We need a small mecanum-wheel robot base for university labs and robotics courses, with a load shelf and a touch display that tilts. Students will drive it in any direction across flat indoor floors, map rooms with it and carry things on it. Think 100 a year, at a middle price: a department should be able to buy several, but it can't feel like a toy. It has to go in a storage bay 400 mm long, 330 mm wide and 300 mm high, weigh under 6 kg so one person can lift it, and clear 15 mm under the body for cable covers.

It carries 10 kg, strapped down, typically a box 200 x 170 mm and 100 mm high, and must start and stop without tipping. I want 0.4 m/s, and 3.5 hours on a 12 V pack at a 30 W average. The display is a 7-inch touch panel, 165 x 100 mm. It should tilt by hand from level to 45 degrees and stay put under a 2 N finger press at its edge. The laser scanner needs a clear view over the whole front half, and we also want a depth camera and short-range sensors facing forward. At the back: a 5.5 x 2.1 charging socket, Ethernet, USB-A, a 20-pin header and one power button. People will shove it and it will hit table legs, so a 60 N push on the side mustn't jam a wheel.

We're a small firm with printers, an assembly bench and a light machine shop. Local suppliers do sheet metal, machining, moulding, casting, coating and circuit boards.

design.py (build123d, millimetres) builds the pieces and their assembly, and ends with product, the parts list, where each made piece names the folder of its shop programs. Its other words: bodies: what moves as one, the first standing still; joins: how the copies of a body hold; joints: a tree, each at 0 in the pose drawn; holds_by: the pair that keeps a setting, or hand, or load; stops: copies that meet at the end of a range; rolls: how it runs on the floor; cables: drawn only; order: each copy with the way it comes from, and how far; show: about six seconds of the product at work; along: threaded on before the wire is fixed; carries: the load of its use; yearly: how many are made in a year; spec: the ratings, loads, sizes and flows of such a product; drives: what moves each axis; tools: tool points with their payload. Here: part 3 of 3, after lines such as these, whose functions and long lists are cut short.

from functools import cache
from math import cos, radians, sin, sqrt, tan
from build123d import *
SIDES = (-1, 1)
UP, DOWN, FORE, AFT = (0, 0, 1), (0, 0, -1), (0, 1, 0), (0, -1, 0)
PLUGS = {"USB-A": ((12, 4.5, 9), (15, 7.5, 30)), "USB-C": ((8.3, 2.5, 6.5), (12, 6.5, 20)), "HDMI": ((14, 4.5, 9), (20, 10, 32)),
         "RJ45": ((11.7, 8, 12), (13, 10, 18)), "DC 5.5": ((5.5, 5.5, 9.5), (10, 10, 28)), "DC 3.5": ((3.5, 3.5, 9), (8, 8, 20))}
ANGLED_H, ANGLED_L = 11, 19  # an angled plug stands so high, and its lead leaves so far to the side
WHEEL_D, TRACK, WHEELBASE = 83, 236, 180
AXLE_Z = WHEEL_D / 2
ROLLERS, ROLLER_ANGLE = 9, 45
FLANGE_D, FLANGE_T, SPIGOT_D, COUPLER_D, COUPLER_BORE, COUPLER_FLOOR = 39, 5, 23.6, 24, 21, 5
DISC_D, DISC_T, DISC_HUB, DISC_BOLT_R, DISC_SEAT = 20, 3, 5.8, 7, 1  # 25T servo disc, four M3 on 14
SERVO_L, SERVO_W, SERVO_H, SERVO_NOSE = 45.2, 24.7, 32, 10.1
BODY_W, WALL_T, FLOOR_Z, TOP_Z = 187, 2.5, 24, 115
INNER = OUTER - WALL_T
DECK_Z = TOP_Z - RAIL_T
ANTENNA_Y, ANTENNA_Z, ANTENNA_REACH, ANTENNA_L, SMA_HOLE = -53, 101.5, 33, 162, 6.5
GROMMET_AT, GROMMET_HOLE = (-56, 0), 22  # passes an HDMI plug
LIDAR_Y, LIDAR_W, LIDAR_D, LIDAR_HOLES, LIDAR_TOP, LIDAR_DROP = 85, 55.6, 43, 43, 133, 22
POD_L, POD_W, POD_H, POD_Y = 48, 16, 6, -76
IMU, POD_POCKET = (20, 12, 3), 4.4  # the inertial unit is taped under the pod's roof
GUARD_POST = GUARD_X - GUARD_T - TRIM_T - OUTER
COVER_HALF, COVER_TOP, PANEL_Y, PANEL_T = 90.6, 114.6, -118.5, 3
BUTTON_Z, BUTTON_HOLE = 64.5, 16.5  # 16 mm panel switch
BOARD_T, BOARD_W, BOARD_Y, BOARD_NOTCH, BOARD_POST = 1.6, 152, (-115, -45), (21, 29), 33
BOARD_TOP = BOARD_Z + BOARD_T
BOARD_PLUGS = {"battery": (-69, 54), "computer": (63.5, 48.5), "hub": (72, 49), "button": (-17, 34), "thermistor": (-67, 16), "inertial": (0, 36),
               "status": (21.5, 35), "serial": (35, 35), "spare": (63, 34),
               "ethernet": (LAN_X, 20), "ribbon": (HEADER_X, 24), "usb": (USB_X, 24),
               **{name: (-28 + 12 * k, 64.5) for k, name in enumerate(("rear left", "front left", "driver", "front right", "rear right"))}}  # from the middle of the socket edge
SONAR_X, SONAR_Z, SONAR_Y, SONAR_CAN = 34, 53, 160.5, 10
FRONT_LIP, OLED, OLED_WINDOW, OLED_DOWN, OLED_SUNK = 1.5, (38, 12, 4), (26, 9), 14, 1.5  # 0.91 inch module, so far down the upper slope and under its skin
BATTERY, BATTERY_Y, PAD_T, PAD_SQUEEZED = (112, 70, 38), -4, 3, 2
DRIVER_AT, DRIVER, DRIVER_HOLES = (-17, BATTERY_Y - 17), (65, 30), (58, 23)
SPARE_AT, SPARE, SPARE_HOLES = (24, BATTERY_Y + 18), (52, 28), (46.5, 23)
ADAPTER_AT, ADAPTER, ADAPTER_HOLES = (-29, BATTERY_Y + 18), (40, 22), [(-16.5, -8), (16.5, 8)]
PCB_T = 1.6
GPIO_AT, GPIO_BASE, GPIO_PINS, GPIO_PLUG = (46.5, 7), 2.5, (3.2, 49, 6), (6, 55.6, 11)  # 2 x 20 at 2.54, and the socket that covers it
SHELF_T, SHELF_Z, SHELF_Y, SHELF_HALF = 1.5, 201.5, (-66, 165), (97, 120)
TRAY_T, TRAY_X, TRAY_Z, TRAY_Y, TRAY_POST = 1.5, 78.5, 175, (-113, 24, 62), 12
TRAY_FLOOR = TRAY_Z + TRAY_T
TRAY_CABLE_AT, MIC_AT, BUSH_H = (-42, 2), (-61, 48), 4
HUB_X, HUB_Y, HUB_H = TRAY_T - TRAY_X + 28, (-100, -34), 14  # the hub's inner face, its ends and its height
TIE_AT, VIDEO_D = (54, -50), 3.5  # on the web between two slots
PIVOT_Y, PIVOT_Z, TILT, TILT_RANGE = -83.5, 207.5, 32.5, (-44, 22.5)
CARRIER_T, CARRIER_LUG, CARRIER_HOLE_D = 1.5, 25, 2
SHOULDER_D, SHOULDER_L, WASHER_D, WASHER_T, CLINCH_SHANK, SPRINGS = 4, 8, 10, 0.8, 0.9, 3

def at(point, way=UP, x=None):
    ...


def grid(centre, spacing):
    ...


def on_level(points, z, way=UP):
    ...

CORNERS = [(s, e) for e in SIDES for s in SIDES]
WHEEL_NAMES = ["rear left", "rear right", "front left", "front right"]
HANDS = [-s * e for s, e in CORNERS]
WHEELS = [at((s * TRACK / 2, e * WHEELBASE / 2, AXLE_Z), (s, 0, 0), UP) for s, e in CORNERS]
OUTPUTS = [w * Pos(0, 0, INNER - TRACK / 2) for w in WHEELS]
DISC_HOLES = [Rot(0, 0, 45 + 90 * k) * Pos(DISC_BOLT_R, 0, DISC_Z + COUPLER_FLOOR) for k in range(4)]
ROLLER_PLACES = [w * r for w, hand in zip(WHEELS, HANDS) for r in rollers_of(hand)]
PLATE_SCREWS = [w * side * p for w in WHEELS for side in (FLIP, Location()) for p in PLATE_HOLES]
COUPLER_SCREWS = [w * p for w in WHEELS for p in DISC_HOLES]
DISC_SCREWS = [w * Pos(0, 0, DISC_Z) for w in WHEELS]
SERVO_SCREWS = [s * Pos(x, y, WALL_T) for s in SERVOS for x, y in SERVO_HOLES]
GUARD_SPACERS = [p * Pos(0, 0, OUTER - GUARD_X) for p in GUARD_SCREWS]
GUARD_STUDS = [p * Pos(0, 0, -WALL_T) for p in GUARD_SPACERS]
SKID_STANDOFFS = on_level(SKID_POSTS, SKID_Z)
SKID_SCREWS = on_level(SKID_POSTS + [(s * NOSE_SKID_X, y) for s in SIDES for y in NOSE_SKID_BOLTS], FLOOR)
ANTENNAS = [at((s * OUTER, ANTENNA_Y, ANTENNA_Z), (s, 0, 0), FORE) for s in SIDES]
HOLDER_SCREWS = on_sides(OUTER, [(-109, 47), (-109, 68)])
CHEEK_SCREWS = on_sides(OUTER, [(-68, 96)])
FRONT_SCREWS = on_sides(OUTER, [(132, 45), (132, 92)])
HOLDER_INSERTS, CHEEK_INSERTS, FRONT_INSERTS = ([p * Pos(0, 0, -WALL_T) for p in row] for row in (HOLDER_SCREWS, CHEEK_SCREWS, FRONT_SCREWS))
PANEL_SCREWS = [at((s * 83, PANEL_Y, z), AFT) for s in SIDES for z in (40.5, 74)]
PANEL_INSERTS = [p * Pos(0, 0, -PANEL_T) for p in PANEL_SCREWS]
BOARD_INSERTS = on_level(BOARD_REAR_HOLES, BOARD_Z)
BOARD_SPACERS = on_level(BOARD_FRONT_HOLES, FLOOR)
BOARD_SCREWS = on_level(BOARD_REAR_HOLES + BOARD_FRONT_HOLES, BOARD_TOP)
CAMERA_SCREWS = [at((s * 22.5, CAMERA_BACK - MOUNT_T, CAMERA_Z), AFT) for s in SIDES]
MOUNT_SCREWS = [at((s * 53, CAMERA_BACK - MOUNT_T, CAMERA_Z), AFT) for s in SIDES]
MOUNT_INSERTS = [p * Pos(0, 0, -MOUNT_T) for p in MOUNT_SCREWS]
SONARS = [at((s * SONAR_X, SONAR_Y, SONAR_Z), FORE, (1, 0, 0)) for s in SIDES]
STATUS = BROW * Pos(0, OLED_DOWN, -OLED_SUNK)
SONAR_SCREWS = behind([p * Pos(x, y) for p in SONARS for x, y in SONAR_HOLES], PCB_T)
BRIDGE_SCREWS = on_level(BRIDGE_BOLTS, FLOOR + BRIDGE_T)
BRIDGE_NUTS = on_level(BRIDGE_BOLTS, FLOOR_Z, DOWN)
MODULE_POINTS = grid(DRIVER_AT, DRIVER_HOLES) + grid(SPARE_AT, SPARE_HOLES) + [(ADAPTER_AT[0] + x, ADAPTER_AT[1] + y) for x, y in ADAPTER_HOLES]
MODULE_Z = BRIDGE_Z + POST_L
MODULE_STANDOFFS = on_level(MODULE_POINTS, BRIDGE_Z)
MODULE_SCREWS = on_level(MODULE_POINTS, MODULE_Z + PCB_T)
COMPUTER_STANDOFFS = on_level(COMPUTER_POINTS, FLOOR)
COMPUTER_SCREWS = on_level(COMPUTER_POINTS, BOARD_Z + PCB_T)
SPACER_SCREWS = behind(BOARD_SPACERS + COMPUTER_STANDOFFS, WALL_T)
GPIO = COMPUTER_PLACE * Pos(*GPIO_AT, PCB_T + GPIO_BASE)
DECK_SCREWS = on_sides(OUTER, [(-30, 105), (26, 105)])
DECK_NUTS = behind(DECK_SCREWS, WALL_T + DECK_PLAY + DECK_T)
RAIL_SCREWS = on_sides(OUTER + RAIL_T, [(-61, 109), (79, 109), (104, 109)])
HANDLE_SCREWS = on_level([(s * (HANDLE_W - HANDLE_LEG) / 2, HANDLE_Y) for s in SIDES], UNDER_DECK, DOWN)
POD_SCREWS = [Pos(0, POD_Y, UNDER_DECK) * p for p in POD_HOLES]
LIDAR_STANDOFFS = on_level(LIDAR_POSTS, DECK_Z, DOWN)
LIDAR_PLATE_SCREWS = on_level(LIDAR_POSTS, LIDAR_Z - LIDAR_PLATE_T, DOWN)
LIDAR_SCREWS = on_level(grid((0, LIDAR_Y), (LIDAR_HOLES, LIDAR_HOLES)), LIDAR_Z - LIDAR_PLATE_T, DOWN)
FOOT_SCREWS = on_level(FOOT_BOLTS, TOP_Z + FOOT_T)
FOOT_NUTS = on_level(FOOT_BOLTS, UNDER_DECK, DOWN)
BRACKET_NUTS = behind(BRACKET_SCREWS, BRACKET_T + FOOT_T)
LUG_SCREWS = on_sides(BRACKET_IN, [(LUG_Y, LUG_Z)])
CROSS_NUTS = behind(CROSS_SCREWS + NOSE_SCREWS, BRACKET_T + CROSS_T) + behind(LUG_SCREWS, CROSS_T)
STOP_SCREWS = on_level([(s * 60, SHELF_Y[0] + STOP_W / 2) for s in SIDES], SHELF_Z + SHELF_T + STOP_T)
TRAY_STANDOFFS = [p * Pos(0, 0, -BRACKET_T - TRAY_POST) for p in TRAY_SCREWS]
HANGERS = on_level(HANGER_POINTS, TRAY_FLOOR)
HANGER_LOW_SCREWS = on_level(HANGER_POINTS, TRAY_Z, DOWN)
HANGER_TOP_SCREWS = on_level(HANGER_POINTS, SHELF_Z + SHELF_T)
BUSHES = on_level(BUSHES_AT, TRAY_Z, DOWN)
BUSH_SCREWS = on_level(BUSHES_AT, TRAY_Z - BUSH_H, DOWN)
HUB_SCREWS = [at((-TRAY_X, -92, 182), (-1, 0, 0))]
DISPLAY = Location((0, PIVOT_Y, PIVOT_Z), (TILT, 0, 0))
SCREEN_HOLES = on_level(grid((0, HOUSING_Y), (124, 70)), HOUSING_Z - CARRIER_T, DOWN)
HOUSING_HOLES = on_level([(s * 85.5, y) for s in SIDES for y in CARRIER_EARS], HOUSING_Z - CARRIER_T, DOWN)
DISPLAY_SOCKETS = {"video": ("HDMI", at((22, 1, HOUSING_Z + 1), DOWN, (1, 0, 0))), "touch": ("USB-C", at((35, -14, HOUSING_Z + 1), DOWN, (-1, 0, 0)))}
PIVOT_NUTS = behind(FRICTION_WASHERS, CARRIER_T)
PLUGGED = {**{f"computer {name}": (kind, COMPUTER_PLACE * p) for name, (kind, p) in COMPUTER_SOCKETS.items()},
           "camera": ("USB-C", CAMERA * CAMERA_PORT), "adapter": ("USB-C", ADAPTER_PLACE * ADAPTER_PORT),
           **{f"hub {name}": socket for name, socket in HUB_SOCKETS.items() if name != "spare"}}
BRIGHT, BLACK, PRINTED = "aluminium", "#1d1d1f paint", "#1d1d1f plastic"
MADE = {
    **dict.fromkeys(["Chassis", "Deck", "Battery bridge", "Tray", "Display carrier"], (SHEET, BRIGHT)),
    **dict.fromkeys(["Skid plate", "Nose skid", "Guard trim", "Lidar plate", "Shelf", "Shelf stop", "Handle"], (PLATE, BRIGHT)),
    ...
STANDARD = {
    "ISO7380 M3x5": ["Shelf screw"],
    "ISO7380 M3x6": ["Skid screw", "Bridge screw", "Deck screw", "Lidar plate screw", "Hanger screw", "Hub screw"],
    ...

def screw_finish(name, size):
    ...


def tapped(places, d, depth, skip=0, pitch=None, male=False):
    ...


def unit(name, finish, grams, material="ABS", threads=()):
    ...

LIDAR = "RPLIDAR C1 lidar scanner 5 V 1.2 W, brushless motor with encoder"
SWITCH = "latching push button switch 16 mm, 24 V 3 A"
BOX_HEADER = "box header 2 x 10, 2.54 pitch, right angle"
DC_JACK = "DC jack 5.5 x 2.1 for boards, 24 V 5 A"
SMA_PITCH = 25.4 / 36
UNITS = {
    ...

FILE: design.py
    "Servo disc": unit("25T spline disc horn, 20 mm, 4 x M3", BRIGHT, 2.5, "aluminium 6061-T6", tapped(DISC_HOLES, 3, DISC_T, COUPLER_FLOOR)),
    "Battery": unit("lithium-ion battery pack 3S4P 12 V 14 Ah with protection board and thermistor", "#2456a6 plastic", 650, "PVC"),
    "Computer": unit("Jetson Nano 4 GB computer 5 V 10 W with heat sink, fan and radio card", "#303436 plastic", 180, "FR4"),
    "Servo driver board": unit("ESP32 bus servo driver board 65 x 30, 6 to 12.6 V", "#1b3f8b plastic", 14, "FR4"),
    "Inertial unit": unit("BNO055 nine-axis IMU board 20 x 12, 3.3 V", "#1b3f8b plastic", 1.5, "FR4"),
    "Spare controller": unit("ESP32 controller board 5 V 0.5 W", PRINTED, 10, "FR4"),
    "Lidar adapter": unit("CP2102 USB to serial adapter board for the lidar, 5 V, 460800 baud", "#1b3f8b plastic", 5, "FR4"),
    "Lidar base": unit(LIDAR, PRINTED, 80, "PC", tapped(on_level(grid((0, 0), (LIDAR_HOLES, LIDAR_HOLES)), 0, DOWN), 2.5, 5)),
    "Lidar head": unit(LIDAR, PRINTED, 30, "PC"),
    "Depth camera": unit("USB depth and colour camera 90 x 25 x 25, 5 V 2 W", "dark grey paint", 72, "aluminium 6061-T6", tapped(on_level([(-22.5, 0), (22.5, 0)], 0, DOWN), 3, 4.5)),
    "Ultrasonic sensor": unit("ultrasonic sensor module 3.3 to 5 V, 15 mA", BRIGHT, 5, "FR4"),
    "Status display": unit("0.91 inch OLED display module 3.3 V", "#101318 plastic", 3, "FR4"),
    "Touch display": unit("7 inch capacitive touch display 1024 x 600, HDMI and USB, 5 V 2.5 W", "#565a6b plastic", 230, "glass", tapped(SCREEN_HOLES, 2.5, 6, CARRIER_T)),
    "Antenna": unit("dual-band hinged antenna, RP-SMA", PRINTED, 18, "ABS", tapped([at((0, 0, 5), DOWN)], 6.35, 6.5, pitch=SMA_PITCH)),
    "Antenna jack": unit("RP-SMA bulkhead jack", "gold", 3, "brass C360", tapped([Pos(0, 0, 13 - WALL_T)], 6.35, 12, pitch=SMA_PITCH, male=True)),
    "Antenna nut": unit("SMA collar nut 1/4-36", "gold", 1.5, "brass C360", tapped([Pos(0, 0, 5)], 6.35, 5, pitch=SMA_PITCH)),
    "Power button": unit(SWITCH, PRINTED, 8, "PA6", tapped([Location()], 16, 12, pitch=1, male=True)),
    "Power button cap": unit(SWITCH, "#b5323a plastic", 1, "PC"),
    "Button nut": unit("panel nut M16 x 1", "steel", 2.5, "brass C360", tapped([Pos(0, 0, 3)], 16, 3, pitch=1)),
    "Charge jack": unit(DC_JACK, PRINTED, 1.3, "brass C260"),
    "Charge jack sleeve": unit(DC_JACK, "chrome", 0.2, "brass C260"),
    "Ethernet jack": {**unit("RJ45 socket for boards", "#a9b5ab plastic", 3, "brass C260"), "inside": "#2f7a4c plastic"},
    "Header shroud": unit(BOX_HEADER, PRINTED, 2, "PBT-GF30"),
    "Header pins": unit(BOX_HEADER, "gold", 0.6, "brass C260"),
    "USB socket": unit("USB-A socket for boards", "chrome", 2, "brass C260"),
    "USB hub": unit("four-port USB hub 5 V 2 A, metal case", BRIGHT, 30, "aluminium 6061-T6", tapped(HUB_SCREWS, 3, 6, TRAY_T) + tapped(BUSHES[:1], 3, 8, TRAY_T)),
    "Speaker": unit("USB speaker 5 V 2 W", PRINTED, 30, "ABS", tapped(BUSHES[1:], 3, 8, TRAY_T)),
    "Microphone": unit("USB microphone capsule 5 V in its rubber holder", "black rubber", 1, "rubber"),
    "Deck grommet": unit("split rubber grommet for a 22 mm hole in 2 mm sheet", "black rubber", 2, "rubber"),
    "Tray grommet": unit("split rubber grommet for a 22 mm hole in 1.5 mm sheet", "black rubber", 2, "rubber"),
    "Nylon bush": unit("nylon spacer 11 x 3.2 x 4", PRINTED, 0.4, "PA6"),
    "Pivot screw": unit("shoulder screw 4 x 8, M3", "stainless steel", 1.8, "stainless steel 304", tapped([Location()], 3, 5, SHOULDER_L, male=True)),
    "Pivot washer": unit("washer NF E 25-514 M4, 10 x 4.3 x 0.8", "stainless steel", 0.4, "stainless steel 304"),
    "Friction washer": unit("nylon shoulder washer, bore 4.2, sleeve 6 x 2.5, flange 12 x 2", "white plastic", 0.3, "PA6"),
    "Disc spring": unit("disc spring washer 10 x 4.2 x 0.4, free height 0.7", "stainless steel", 0.2, "stainless spring steel 301"),
    **{f"{kind} plug": unit(f"{kind} plug, moulded on its lead", PRINTED, grams, "PVC") for kind, grams in zip(PLUGS, (4, 2, 7, 3, 4, 2))},
    "Video plug": unit("angled HDMI plug, moulded on its lead", PRINTED, 6, "PVC"),
    "Touch plug": unit("angled USB-C plug, moulded on its lead", PRINTED, 2, "PVC"),
    "Ribbon plug": unit("IDC plug 2 x 20, 2.54 pitch", "grey plastic", 4, "PBT-GF30"),
    "Cable tie": unit("nylon cable tie 2.5 x 100", PRINTED, 0.1, "PA6"),
    **dict.fromkeys(["Board spacer", "Computer standoff"], unit("hexagon spacer M2.5 x 33", "brass", 4.5, "brass C360", tapped([Pos(0, 0, BOARD_POST)], 2.5, BOARD_POST))),
    "Guard spacer": unit("hexagon spacer M2.5 x 48, 4 across flats", "steel", 4, "stainless steel 303", tapped([Pos(0, 0, GUARD_POST)], 2.5, GUARD_POST)),

    "Tray hanger": unit("hexagon spacer M3 x 25", "steel", 4, "brass C360", tapped([Pos(0, 0, SHELF_Z - TRAY_FLOOR)], 3, SHELF_Z - TRAY_FLOOR)),
}


def copies(name, count, first=0):
    return [f"{name}-{first + k + 1}" for k in range(count)]


def put(names, way=UP, travel=120):
    return {"put": [names] if isinstance(names, str) else names, "from": way, "travel": travel}


def fit(name, places, travel=14, first=0, sense=1):
    """Steps that bring fasteners in along their own axes; those that come the same way share a step."""
    ways = {}
    for copy, place in zip(copies(name, len(places), first), places):
        ways.setdefault(tuple(round(sense * c, 5) + 0 for c in Plane(place).z_dir), []).append(copy)
    return [put(names, way, travel) for way, names in ways.items()]


def group(name, *steps):
    return {"group": name, "steps": list(steps)}


def plates_of(w):
    return copies(f"Wheel plate {'A' if HANDS[w] > 0 else 'B'}", 2, 2 * HANDS[:w].count(HANDS[w]))


def wheel_steps(w):
    """A wheel is built aside: each roller is screwed to the inner plate, and the outer plate then comes down on all nine."""
    out, (inner, outer), rollers = Plane(WHEELS[w]).z_dir, plates_of(w), range(ROLLERS * w, ROLLERS * (w + 1))
    steps = [put(f"Wheel coupler-{w + 1}"), put(inner, -out, 30), *fit("Plate screw", PLATE_SCREWS[6 * w:6 * w + 3], first=6 * w)]
    for k in rollers:
        place = Plane(ROLLER_PLACES[k])
        # The tyre is moulded over its core, never pushed on
        steps += [group(f"roller {k + 1}", put(f"Roller core-{k + 1}"), put(f"Roller-{k + 1}", place.z_dir, 45), put(f"Roller axle-{k + 1}", place.z_dir, 45)),
                  put(f"@roller {k + 1}", place.x_dir, 25), put(f"Roller screw-{2 * k + 2}", -place.z_dir, 10)]
    steps += [put(outer, out, 30), *[put(f"Roller screw-{2 * k + 1}", Plane(ROLLER_PLACES[k]).z_dir, 10) for k in rollers],
              *fit("Plate screw", PLATE_SCREWS[6 * w + 3:6 * w + 6], first=6 * w + 3)]
    return [group(f"{WHEEL_NAMES[w]} wheel", *steps), put(f"@{WHEEL_NAMES[w]} wheel", out, 50), *fit("Coupler screw", COUPLER_SCREWS[4 * w:4 * w + 4], 45, 4 * w)]


def guard_steps(k):
    out = (SIDES[k], 0, 0)
    return [group(f"guard {k + 1}", put(f"Wheel guard-{k + 1}"), {"put": [f"Guard trim-{k + 1}"], "path": [(-5 * SIDES[k], 0, 0), (0, 0, 5), (-55 * SIDES[k], 0, 0)]},
                  put(copies("Trim screw", 2, 2 * k), out, 14)), put(f"@guard {k + 1}", out, 70), put(copies("Guard screw", 2, 2 * k), out, 14)]


def pivot_steps(k):
    """Springs and washer are threaded on the screw, which is then driven home from outside."""
    out = Vector(SIDES[k], 0, 0)
    return [group(f"pivot {k + 1}", put(f"Pivot screw-{k + 1}"), *[put(name, -out, 16) for name in copies("Disc spring", SPRINGS, SPRINGS * k)[::-1]],
                  put(f"Pivot washer-{k + 1}", -out, 16)), put(f"@pivot {k + 1}", out, 20)]


def bracket_steps(k, side):
    return [group(f"{side} bracket", put(f"Bracket {side}-1"), put(f"Friction washer-{k + 1}", (-SIDES[k], 0, 0), 10)),
            put(f"@{side} bracket", (SIDES[k], 0, 0), 50), put(copies("Bracket screw", 2, 2 * k), (SIDES[k], 0, 0), 14)]


def tie_steps(k):
    """The screws from one bracket into shelf, tray and cross rail."""
    return [put(copies("Shelf screw", 3, 3 * k), UP, 14), put([f"{name}-{k + 1}" for name in ("Tray screw", "Cross rail screw", "Nose screw")], (SIDES[k], 0, 0), 14)]


def plug_copy(name):
    kind = PLUGGED[name][0]
    return f"{kind} plug-{[n for n in PLUGGED if PLUGGED[n][0] == kind].index(name) + 1}"


def plug_in(unit):
    return [put(plug_copy(name), Plane(place).z_dir, 14) for name, (_, place) in PLUGGED.items() if name.split()[0] == unit]


SCREEN_WAY = Plane(DISPLAY).z_dir
ORDER = [
    put("Chassis-1"), *fit("Bridge nut", BRIDGE_NUTS), *fit("Guard stud", GUARD_STUDS, sense=-1),
    group("skid", put("Skid plate-1"), *fit("Skid standoff", SKID_STANDOFFS, sense=-1)), put("@skid", DOWN, 15), put(copies("Nose skid", 2), DOWN, 15), *fit("Skid screw", SKID_SCREWS),
    *[{"put": [f"Servo case-{w + 1}", f"Servo output-{w + 1}"], "path": [(-6 * s, 0, 0), (0, 0, 90)]} for w, (s, e) in enumerate(CORNERS)],
    *fit("Servo screw", SERVO_SCREWS), *fit("Board spacer", BOARD_SPACERS, 60), *fit("Computer standoff", COMPUTER_STANDOFFS, 60), *fit("Spacer screw", SPACER_SCREWS),
    *fit("Servo disc", WHEELS), *fit("Disc screw", DISC_SCREWS), *fit("Guard spacer", GUARD_SPACERS),
    *fit("Antenna jack", ANTENNAS, 20, sense=-1), *fit("Antenna nut", ANTENNAS),
    group("holder", put("Port holder-1"), *fit("Holder insert", HOLDER_INSERTS), *fit("Panel insert", PANEL_INSERTS + BOARD_INSERTS)),
    put("@holder", AFT, 40), *fit("Holder screw", HOLDER_SCREWS),
    group("board", put("Manager board-1"), put(["Charge jack-1", "Charge jack sleeve-1"], UP, 20), put(["Ethernet jack-1", "USB socket-1"], UP, 20),
          put(["Header shroud-1", "Header pins-1"], UP, 20)),
    put("@board"), *fit("Board screw", BOARD_SCREWS),
    group("rear", put("Rear cover-1"), *fit("Cheek insert", CHEEK_INSERTS), put(["Power button-1", "Power button cap-1"], AFT, 35), put("Button nut-1", FORE, 30)),
    put("@rear", AFT, 80), *fit("Panel screw", PANEL_SCREWS), *fit("Cheek screw", CHEEK_SCREWS),
    group("front", put("Front cover-1"), *fit("Front insert", FRONT_INSERTS + MOUNT_INSERTS), *fit("Ultrasonic sensor", SONARS, 45, sense=-1), *fit("Sensor screw", SONAR_SCREWS),
          {"put": ["Status display-1"], "path": [Plane(STATUS).z_dir * -8, (0, -40, 0)]},
          group("camera", put("Depth camera-1"), put("Camera mount-1", AFT, 20), *fit("Camera screw", CAMERA_SCREWS)), put("@camera", AFT, 50), *fit("Mount screw", MOUNT_SCREWS)),
    put("@front", FORE, 50), *fit("Front screw", FRONT_SCREWS),
    *[step for w in range(4) for step in wheel_steps(w)], *guard_steps(0), *guard_steps(1),
    put("Computer-1"), *fit("Computer screw", COMPUTER_SCREWS), put("Battery pad-1"), put("Battery-1"),
    group("bridge", put("Battery bridge-1"), *fit("Module standoff", MODULE_STANDOFFS, sense=-1), put("Battery pad-2", DOWN, 50),
          put(["Servo driver board-1", "Spare controller-1", "Lidar adapter-1"], UP, 20), *fit("Module screw", MODULE_SCREWS)),
    put("@bridge"), *fit("Bridge screw", BRIDGE_SCREWS), *plug_in("computer"), *plug_in("camera"), *plug_in("adapter"), put("Ribbon plug-1", UP, 14),
    group("deck", put("Deck-1"), *fit("Deck nut", DECK_NUTS + FOOT_NUTS, 5), *fit("Lidar standoff", LIDAR_STANDOFFS, 25, sense=-1), put("Deck grommet-1", UP, 10),
          put("Handle-1", UP, 20), *fit("Handle screw", HANDLE_SCREWS),
          group("pod", put("Sensor pod-1"), put("Inertial unit-1", DOWN, 10)), put("@pod", UP, 15), *fit("Pod screw", POD_SCREWS),
          group("lidar", put("Lidar plate-1"), put(["Lidar base-1", "Lidar head-1"], UP, 20), *fit("Lidar screw", LIDAR_SCREWS)), put("@lidar", DOWN, 50),
          *fit("Lidar plate screw", LIDAR_PLATE_SCREWS)),
    put("@deck", UP, 60), *fit("Deck screw", DECK_SCREWS), put(["Deck rail left-1", "Deck rail right-1"], UP, 30), *fit("Rail screw", RAIL_SCREWS),
    *[step for k, side in enumerate(("left", "right")) for step in (
        group(f"{side} foot", put(f"Bracket foot {side}-1"), *fit("Foot nut", BRACKET_NUTS[2 * k:2 * k + 2], 5, 2 * k)), put(f"@{side} foot", UP, 30))],
    # The upper structure is stacked from left to right, so that nothing has to enter between the two brackets
    *fit("Foot screw", FOOT_SCREWS), *bracket_steps(0, "left"),
    group("tray", put("Tray-1"), *fit("Tray standoff", TRAY_STANDOFFS, sense=-1), put(["Microphone-1", "Tray grommet-1"], UP, 10), put("USB hub-1", UP, 30), *plug_in("hub"),
          put("Speaker-1", UP, 30), {"put": ["Cable tie-1"], "in_place": "tied"},
          *fit("Hub screw", HUB_SCREWS), *fit("Nylon bush", BUSHES), *fit("Bush screw", BUSH_SCREWS), *fit("Tray hanger", HANGERS), *fit("Hanger screw", HANGER_LOW_SCREWS),
          put("Shelf-1", UP, 30), *fit("Shelf screw", HANGER_TOP_SCREWS, first=6), put("Shelf stop-1", UP, 20), *fit("Stop screw", STOP_SCREWS)),
    put("@tray", (1, 0, 0), 60),
    group("cross rail", put("Cross rail-1"), *fit("Cross rail nut", CROSS_NUTS, 5), *fit("Lug screw", LUG_SCREWS)), put("@cross rail", (1, 0, 0), 40), *tie_steps(0),
    group("display", put("Display carrier-1"), *fit("Pivot nut", PIVOT_NUTS, 8), put("Touch display-1", SCREEN_WAY, 30), *fit("Display screw", [DISPLAY * p for p in SCREEN_HOLES]),
          put("Display housing-1", SCREEN_WAY, 30), *fit("Housing screw", [DISPLAY * p for p in HOUSING_HOLES]), put(["Video plug-1", "Touch plug-1"], -SCREEN_WAY, 14)),
    {"put": ["@display"], "path": [(3, 0, 0), SCREEN_WAY * 60]}, *pivot_steps(0), *bracket_steps(1, "right"), *tie_steps(1), *pivot_steps(1),
    *fit("Antenna", ANTENNAS),
]

PRESSED = [("Chassis-1", copies("Bridge nut", 4) + copies("Guard stud", 4)), ("Skid plate-1", copies("Skid standoff", 4)),
           ("Port holder-1", copies("Holder insert", 4) + copies("Panel insert", 6)),
           ("Rear cover-1", copies("Cheek insert", 2)), ("Front cover-1", copies("Front insert", 6)), ("Battery bridge-1", copies("Module standoff", len(MODULE_POINTS))),
           ("Deck-1", copies("Deck nut", 8) + copies("Lidar standoff", 4)), ("Bracket foot left-1", copies("Foot nut", 2)), ("Bracket foot right-1", copies("Foot nut", 2, 2)),
           ("Cross rail-1", copies("Cross rail nut", 6)), ("Tray-1", copies("Tray standoff", 2)), ("Display carrier-1", copies("Pivot nut", 2)),
           ("Bracket left-1", ["Friction washer-1"]), ("Bracket right-1", ["Friction washer-2"])]
SOCKETED = {"computer": "Computer-1", "camera": "Depth camera-1", "adapter": "Lidar adapter-1", "hub": "USB hub-1"}
WHEEL_JOINTS = [f"{name} wheel" for name in WHEEL_NAMES]
ROLLER_JOINTS = [f"roller {k + 1}" for k in range(4 * ROLLERS)]
BEND, FLEX_BEND = 3.4, 6  # a lead's bend radius in diameters, where it lies still and where the display moves it


def cable(d, finish, *corners, to_display=None, diameters=BEND):
    """Straight legs whose corners are rounded to so many diameters; `to_display` adds a free span to an angled plug behind the screen."""
    points = [Vector(c) for c in corners]
    ways = [(b - a).normalized() for a, b in zip(points, points[1:])]
    through = [["frame", points[0], ways[0]]]
    for corner, before, after in zip(points[1:], ways, ways[1:]):
        cut = diameters * d * tan(radians(before.get_angle(after)) / 2)
        through += [["frame", corner - before * cut, before], ["frame", corner + after * cut, after]]
    through.append(["frame", points[-1], ways[-1]])
    if to_display:
        plug = DISPLAY * DISPLAY_SOCKETS[to_display][1]
        through.append(["display", (plug * Pos(ANGLED_L, 0, ANGLED_H - 4)).position, -Plane(plug).x_dir])
    return {"d": d, "finish": finish, "through": through}


def rising(x, y, z, top):
    """Out of a socket that faces up."""
    return [(x, y, z), (x, y, top)]


def from_plug(name, top):
    x, y = BOARD_PLUGS[name]
    return rising(x, BOARD_Y[0] + y, BOARD_TOP + (4 if name == "ethernet" else 6), top)


def out_of(name, straight, *levels):
    """From a plug's tail so far straight on, and then up or down to a level."""
    kind, place = PLUGGED[name]
    tail, corner = ((place * Pos(0, 0, PLUGS[kind][1][2] + more)).position for more in (0, straight))
    return [tail, corner, *[(corner.X, corner.Y, z) for z in levels]]


def into(name, straight, *levels):
    return out_of(name, straight, *levels)[::-1]


def up_to_the_tray(x, y, low, high):
    """Through both grommets, x and y off their middles."""
    return [Vector(p) + Vector(x, y) for p in ((*GROMMET_AT, low), (*GROMMET_AT, 140), (*TRAY_CABLE_AT, 162), (*TRAY_CABLE_AT, high))]


RED, DARK, GREY = "#b5323a rubber", "black rubber", "grey rubber"
BUS_X, BUS_Y, BUS_Z, MODULE_TOP = INNER - SERVO_H - 1.5, WHEELBASE / 2 - 32, AXLE_Z + 4, MODULE_Z + PCB_T
SPARE_PINS_Y, SPARE_TOP, PACK_END = SPARE_AT[1] + 12.2, MODULE_TOP + 8.5, -BATTERY[0] / 2
LOOP_X, LOOP_Y, LOOP_Z = (-28, 10), (-70, -38), (189, 193, 195)  # the touch lead's slack: one rising turn between tray and shelf
CABLES = [
    cable(4.5, RED, (PACK_END, BATTERY_Y + 4, 49), (-73, BATTERY_Y + 4, 49), (-73, BATTERY_Y - 12, 92), *from_plug("battery", 92)[::-1]),  # battery
    cable(1.6, GREY, (PACK_END, BATTERY_Y - 6, 43), (-86, BATTERY_Y - 6, 43), (-86, -30, 78), (-80, -85, 78), *from_plug("thermistor", 78)[::-1]),  # pack thermistor
    cable(1.6, RED, (0, PANEL_Y + 26, BUTTON_Z), (0, -86.5, BUTTON_Z), (0, -86.5, 80), *from_plug("button", 80)[::-1]),  # power button
    *[cable(2.4, DARK, *from_plug(name, 76), (s * 66, -40.5, 76), (s * 66, -40.5, BUS_Z), (s * BUS_X, -52, BUS_Z), (s * BUS_X, -BUS_Y, BUS_Z))
      for s, name in zip(SIDES, WHEEL_NAMES[:2])],  # rear servos
    *[cable(2.4, DARK, *from_plug(name, 82), (s * 62, -47, 82), (s * 80, -34, 82), (s * 80, -10, 34), (s * 80, 26, 34), (s * BUS_X, 44, BUS_Z - 8), (s * BUS_X, BUS_Y, BUS_Z - 8))
      for s, name in zip(SIDES, WHEEL_NAMES[2:])],  # front servos
    cable(2.4, DARK, *from_plug("driver", 97), *rising(DRIVER_AT[0] - 29, DRIVER_AT[1], MODULE_TOP + 6, 97)[::-1]),  # servo bus from the driver
    cable(3.5, RED, *from_plug("computer", 90), (66, 10, 90), (66, 35, 42), *into("computer supply", 13, 42)),  # computer supply
    cable(2.4, DARK, *from_plug("hub", 104), (40, -48, 106), *up_to_the_tray(-1.5, -2.6, 104, 187), *into("hub supply", 5.5)),  # hub supply
    cable(3, DARK, *out_of("computer hub", 12, 102), *up_to_the_tray(-2, 2.2, 102, 190), *into("hub uplink", 14)),  # hub USB
    cable(VIDEO_D, DARK, *out_of("computer video", 42, 96), (-46, 30, 96), *up_to_the_tray(2.6, 0, 96, 191), (TIE_AT[0], 2, 191),
          *[(TIE_AT[0], TIE_AT[1] + y, TRAY_FLOOR + VIDEO_D / 2) for y in (8, -2)], to_display="video"),  # video
    cable(3, DARK, *out_of("hub touch", LOOP_X[1] - HUB_X - PLUGS["USB-A"][1][2]), (LOOP_X[1], LOOP_Y[1], LOOP_Z[0]), (LOOP_X[0], LOOP_Y[1], LOOP_Z[1]),
          (LOOP_X[0], LOOP_Y[0], LOOP_Z[2]), to_display="touch", diameters=FLEX_BEND),  # touch and display supply
    cable(2.4, DARK, *out_of("hub speaker", 13)),  # speaker
    cable(1.6, DARK, *out_of("hub microphone", 8), (-11, 20, 184), *rising(*MIC_AT, TRAY_FLOOR + 1.2, 186)[::-1]),  # microphone
    cable(3.5, DARK, *out_of("camera", 10), (-62, 98, 81), *into("computer camera", 30)),  # depth camera
    cable(3, GREY, (-10, LIDAR_Y - LIDAR_W / 2, 101), (-10, 40, 101), *rising(ADAPTER_AT[0] + 9, ADAPTER_AT[1], MODULE_TOP + 7, 101)[::-1]),  # lidar's serial line
    cable(3, DARK, *out_of("adapter", 14), *into("computer lidar", 51)),  # lidar's USB
    cable(3, DARK, *from_plug("usb", 95), (50, -60, 95), (48, -10, 104), (-50, 42, 94), (-50, 42, 65), *into("computer rear", 18)),  # rear USB socket
    cable(3.5, "#2456a6 rubber", *from_plug("ethernet", 92), (-31, -50, 92), (-31, 20, 92), *into("computer ethernet", 14, 92)),  # rear Ethernet socket
    cable(5, GREY, *from_plug("ribbon", 96), *rising(*tuple((GPIO * Pos(0, -12.7)).position)[:2], GPIO.position.Z + GPIO_PLUG[2], 96)[::-1]),  # 20-way round ribbon
    cable(3, GREY, *from_plug("serial", 88), (10, -60, 90), (-8, -30, 95), *rising(DRIVER_AT[0] + 17.5, DRIVER_AT[1] + 11.5, MODULE_TOP + 3.2, 95)[::-1]),  # servo driver's serial line
    cable(3, GREY, *from_plug("spare", 80), (78, -72, 96), (74, 0, 98), *rising(SPARE_AT[0] + 17, SPARE_PINS_Y, SPARE_TOP, 98)[::-1]),  # spare controller
    *[cable(3, GREY, (s * SONAR_X, SONAR_Y - PCB_T - 5, SONAR_Z + 7), (s * SONAR_X, 142, SONAR_Z + 7), (s * SONAR_X, 142, 34), (x, 39, 34), (x, 39, top),
            *rising(x + 22, SPARE_PINS_Y, SPARE_TOP, top)[::-1]) for s, x, top in ((-1, -15.5, 107), (1, -6, 98))],  # ultrasonic sensors
    cable(3, GREY, *from_plug("inertial", 85), (0, POD_Y, 100), (0, POD_Y, DECK_Z + POD_POCKET - IMU[2])),  # inertial unit
    cable(3, GREY, *from_plug("status", 79), (56, -62, 88), (56, 30, 78), (81, 60, 78), (80, 110, 90), (56, 128, 99), (26, 146, 101), (STATUS * Pos(OLED[0] / 2, 0, -3)).position),  # status display
    *[cable(1.2, DARK, (s * 83, ANTENNA_Y, ANTENNA_Z), (s * 78, ANTENNA_Y, ANTENNA_Z), (s * 70, -36, 109.5), (56 + 3 * s, 46, 109.5), (56 + 3 * s, 46, 65), (56 + 3 * s, 51, 65))
      for s in SIDES],  # antennas
]

product = {
    "name": "Mecanum wheel mobile robot",
    "yearly": 100,
    "pieces": {
        **{name: {"folder": name.lower().replace(" ", "_"), "material": material, "finish": finish} for name, (material, finish) in MADE.items()},
        **{name: {"bought": size, **screw_finish(name, size)} for size, names in STANDARD.items() for name in names},
        **UNITS,
    },
    "bodies": {
        "frame": ["Chassis-1"],
        **{joint: [f"Servo output-{w + 1}", f"Servo disc-{w + 1}", f"Disc screw-{w + 1}", f"Wheel coupler-{w + 1}", *copies("Coupler screw", 4, 4 * w), *plates_of(w),
                   *copies("Plate screw", 6, 6 * w), *copies("Roller axle", ROLLERS, ROLLERS * w), *copies("Roller screw", 2 * ROLLERS, 2 * ROLLERS * w)]
           for w, joint in enumerate(WHEEL_JOINTS)},
        **{joint: [f"Roller-{k + 1}", f"Roller core-{k + 1}"] for k, joint in enumerate(ROLLER_JOINTS)},
        "display": ["Display carrier-1", "Touch display-1", "Display housing-1", *copies("Display screw", 4), *copies("Housing screw", 4),
                    "Video plug-1", "Touch plug-1", *copies("Pivot screw", 2), *copies("Pivot washer", 2), *copies("Disc spring", 2 * SPRINGS), *copies("Pivot nut", 2)],
        "lidar head": ["Lidar head-1"],
    },
    "joins": [
        # Clinch nuts and standoffs are squeezed in until the sheet flows into their grooves, and inserts are melted in; all are drawn at the hole's size
        *[[part, host, "press"] for host, parts in PRESSED for part in parts],
        # A plug is gripped by its socket's springs
        *[[plug_copy(name), SOCKETED[name.split()[0]], "press"] for name in PLUGGED],
        ["Ribbon plug-1", "Computer-1", "press"], ["Video plug-1", "Touch display-1", "press"], ["Touch plug-1", "Touch display-1", "press"],
        *[[f"Roller-{k + 1}", f"Roller core-{k + 1}", "overmould"] for k in range(4 * ROLLERS)],
        # The glue is adhesive tape: the pads' own backing, and thin double-sided tape under the two modules
        ["Battery pad-1", "Chassis-1", "glue"], ["Battery pad-2", "Battery bridge-1", "glue"],
        ["Status display-1", "Front cover-1", "glue"], ["Inertial unit-1", "Sensor pod-1", "glue"], ["Cable tie-1", "Tray-1", "tie"],
        # The sockets are soldered by leads through the board, which are not drawn
        *[[socket, "Manager board-1", "solder"] for socket in ("Charge jack-1", "Ethernet jack-1", "Header shroud-1", "USB socket-1")],
    ],
    "joints": [
        *[{"name": joint, "type": "hinge", "on": "frame", "moves": joint, "at": place.position, "axis": (-1, 0, 0)} for joint, place in zip(WHEEL_JOINTS, OUTPUTS)],
        *[{"name": joint, "type": "hinge", "on": WHEEL_JOINTS[k // ROLLERS], "moves": joint, "at": place.position, "axis": Plane(place).z_dir}
          for k, (joint, place) in enumerate(zip(ROLLER_JOINTS, ROLLER_PLACES))],
        {"name": "display tilt", "type": "hinge", "on": "frame", "moves": "display", "at": (0, PIVOT_Y, PIVOT_Z), "axis": (1, 0, 0), "range": TILT_RANGE,
         "holds_by": ["Friction washer-1", "Display carrier-1"]},
        {"name": "lidar scan", "type": "hinge", "on": "frame", "moves": "lidar head", "at": (0, LIDAR_Y, DECK_Z), "axis": UP},
    ],
    "stops": [{"joint": "display tilt", "at": end, "between": ["Display carrier-1", stop]} for end, stop in zip(TILT_RANGE, ("Shelf stop-1", "Tray-1"))],
    # A wheel's peak is the servo's stall torque; its rated torque, a third of that, and the lidar's torques are estimates
    "drives": [
        *[{"joint": joint, "by": [f"Servo case-{w + 1}", f"Servo output-{w + 1}"], "rated": 0.65, "peak": 1.96, "speed": 636} for w, joint in enumerate(WHEEL_JOINTS)],
        {"joint": "lidar scan", "by": ["Lidar base-1", "Lidar head-1"], "rated": 0.002, "peak": 0.005, "speed": 3600},
    ],
    "rolls": {"along": FORE, "wheels": [[joint, *copies("Roller", ROLLERS, ROLLERS * w)] for w, joint in enumerate(WHEEL_JOINTS)]},
    # Drive limits, kept in each servo's own registers: a ramp of 0.15 g for starting, braking and reversing, and 0.65 N m with a load on the shelf.
    #   With 10 kg at the tool point, 100 high, the rear wheels lift at 0.28 g; with the power cut, the gears alone brake at less than that.
    #   The load is strapped through the slots, with its centre no further forward than the shelf's middle
    "tools": [{"on": "Shelf-1", "at": (0, sum(SHELF_Y) / 2, SHELF_Z + SHELF_T), "payload_kg": 10}],
    "carries": [{"on": ["Shelf-1"], "newtons": 98}],
    # Rails: the 3S pack gives 9 to 12.6 V at J1, through a 15 A fuse and the manager board's MOSFET. The rear button (J6) opens that MOSFET by wire:
    #   it cuts the drives and all else but the board's supervisor, which also reads the pack's thermistor (J7), voltage and current.
    #   12 V, 9.6 A with all four stalled: each servo, with its encoder, has a 22 AWG lead, a 3 A plug and a 3 A fuse of its own (J18 to J21) for its 2.4 A.
    #     The driver board (J2, 0.1 A, 1 A fuse) only talks on the data wire that the five plugs share; no motor current passes it.
    #   5 V, 5 A from the board's converter: J3 -> computer (2.8 A with its fan, camera and lidar); J4 -> hub (0.9 A: display, speaker, microphone);
    #     J16 -> spare controller (0.13 A with the ultrasonic sensors, which it reads); a 1.1 A fuse -> rear header.
    #   3.3 V, 30 mA from the spare controller's own regulator: the two ultrasonic sensors, so that their echo is at the level of its inputs.
    #   3.3 V, 0.6 A from the board's regulator: inertial unit (J8) and status display (J9), both on the computer's I2C through the ribbon (J13).
    #   Charge: 12.6 V, 2 A at the rear jack, through a 3 A fuse, a 24 V suppressor, two 40 V MOSFETs that block both ways, and a shunt.
    #     The supervisor, on a 45 V regulator, closes them only between 12 and 13 V, and opens them over 2.5 A, when hot, and when the pack is full.
    # Signals: servo driver by the computer's serial line (J17); spare controller by I2C (J16); lidar by its serial lead to the adapter, and on by USB;
    #   camera, hub and rear socket (J15) by USB; rear Ethernet socket by J11; display by HDMI. Every lead holds its own return.
    # Only leads with the same pin-out share a kind of plug: the five of the servo bus, and the two I2C leads (XH, 4 pins). The USB lead has PH with 4 pins,
    #   the button PH with 2, the thermistor PicoBlade with 2, the hub's supply XH with 2 and the computer's VH with 2.
    # The small keyed crimp plugs, all ties but the one on the tray and the spare length that lets deck and covers lift off are not drawn
    "cables": CABLES,
    "order": ORDER,
    "show": [
        {"move": {"display tilt": -32, "lidar scan": 360}, "seconds": 1},
        {"move": {"display tilt": 15, "lidar scan": 720}, "seconds": 1},
        {"move": {"roll": 400, "lidar scan": 1440, "display tilt": 0}, "seconds": 2},
        {"move": {"roll": 0, "lidar scan": 2160}, "seconds": 2},
    ],
    "spec": {"size": [350, 292, None], "grams": 5000, "volts": 12, "watts": 30, "run_hours": 3.5},
}
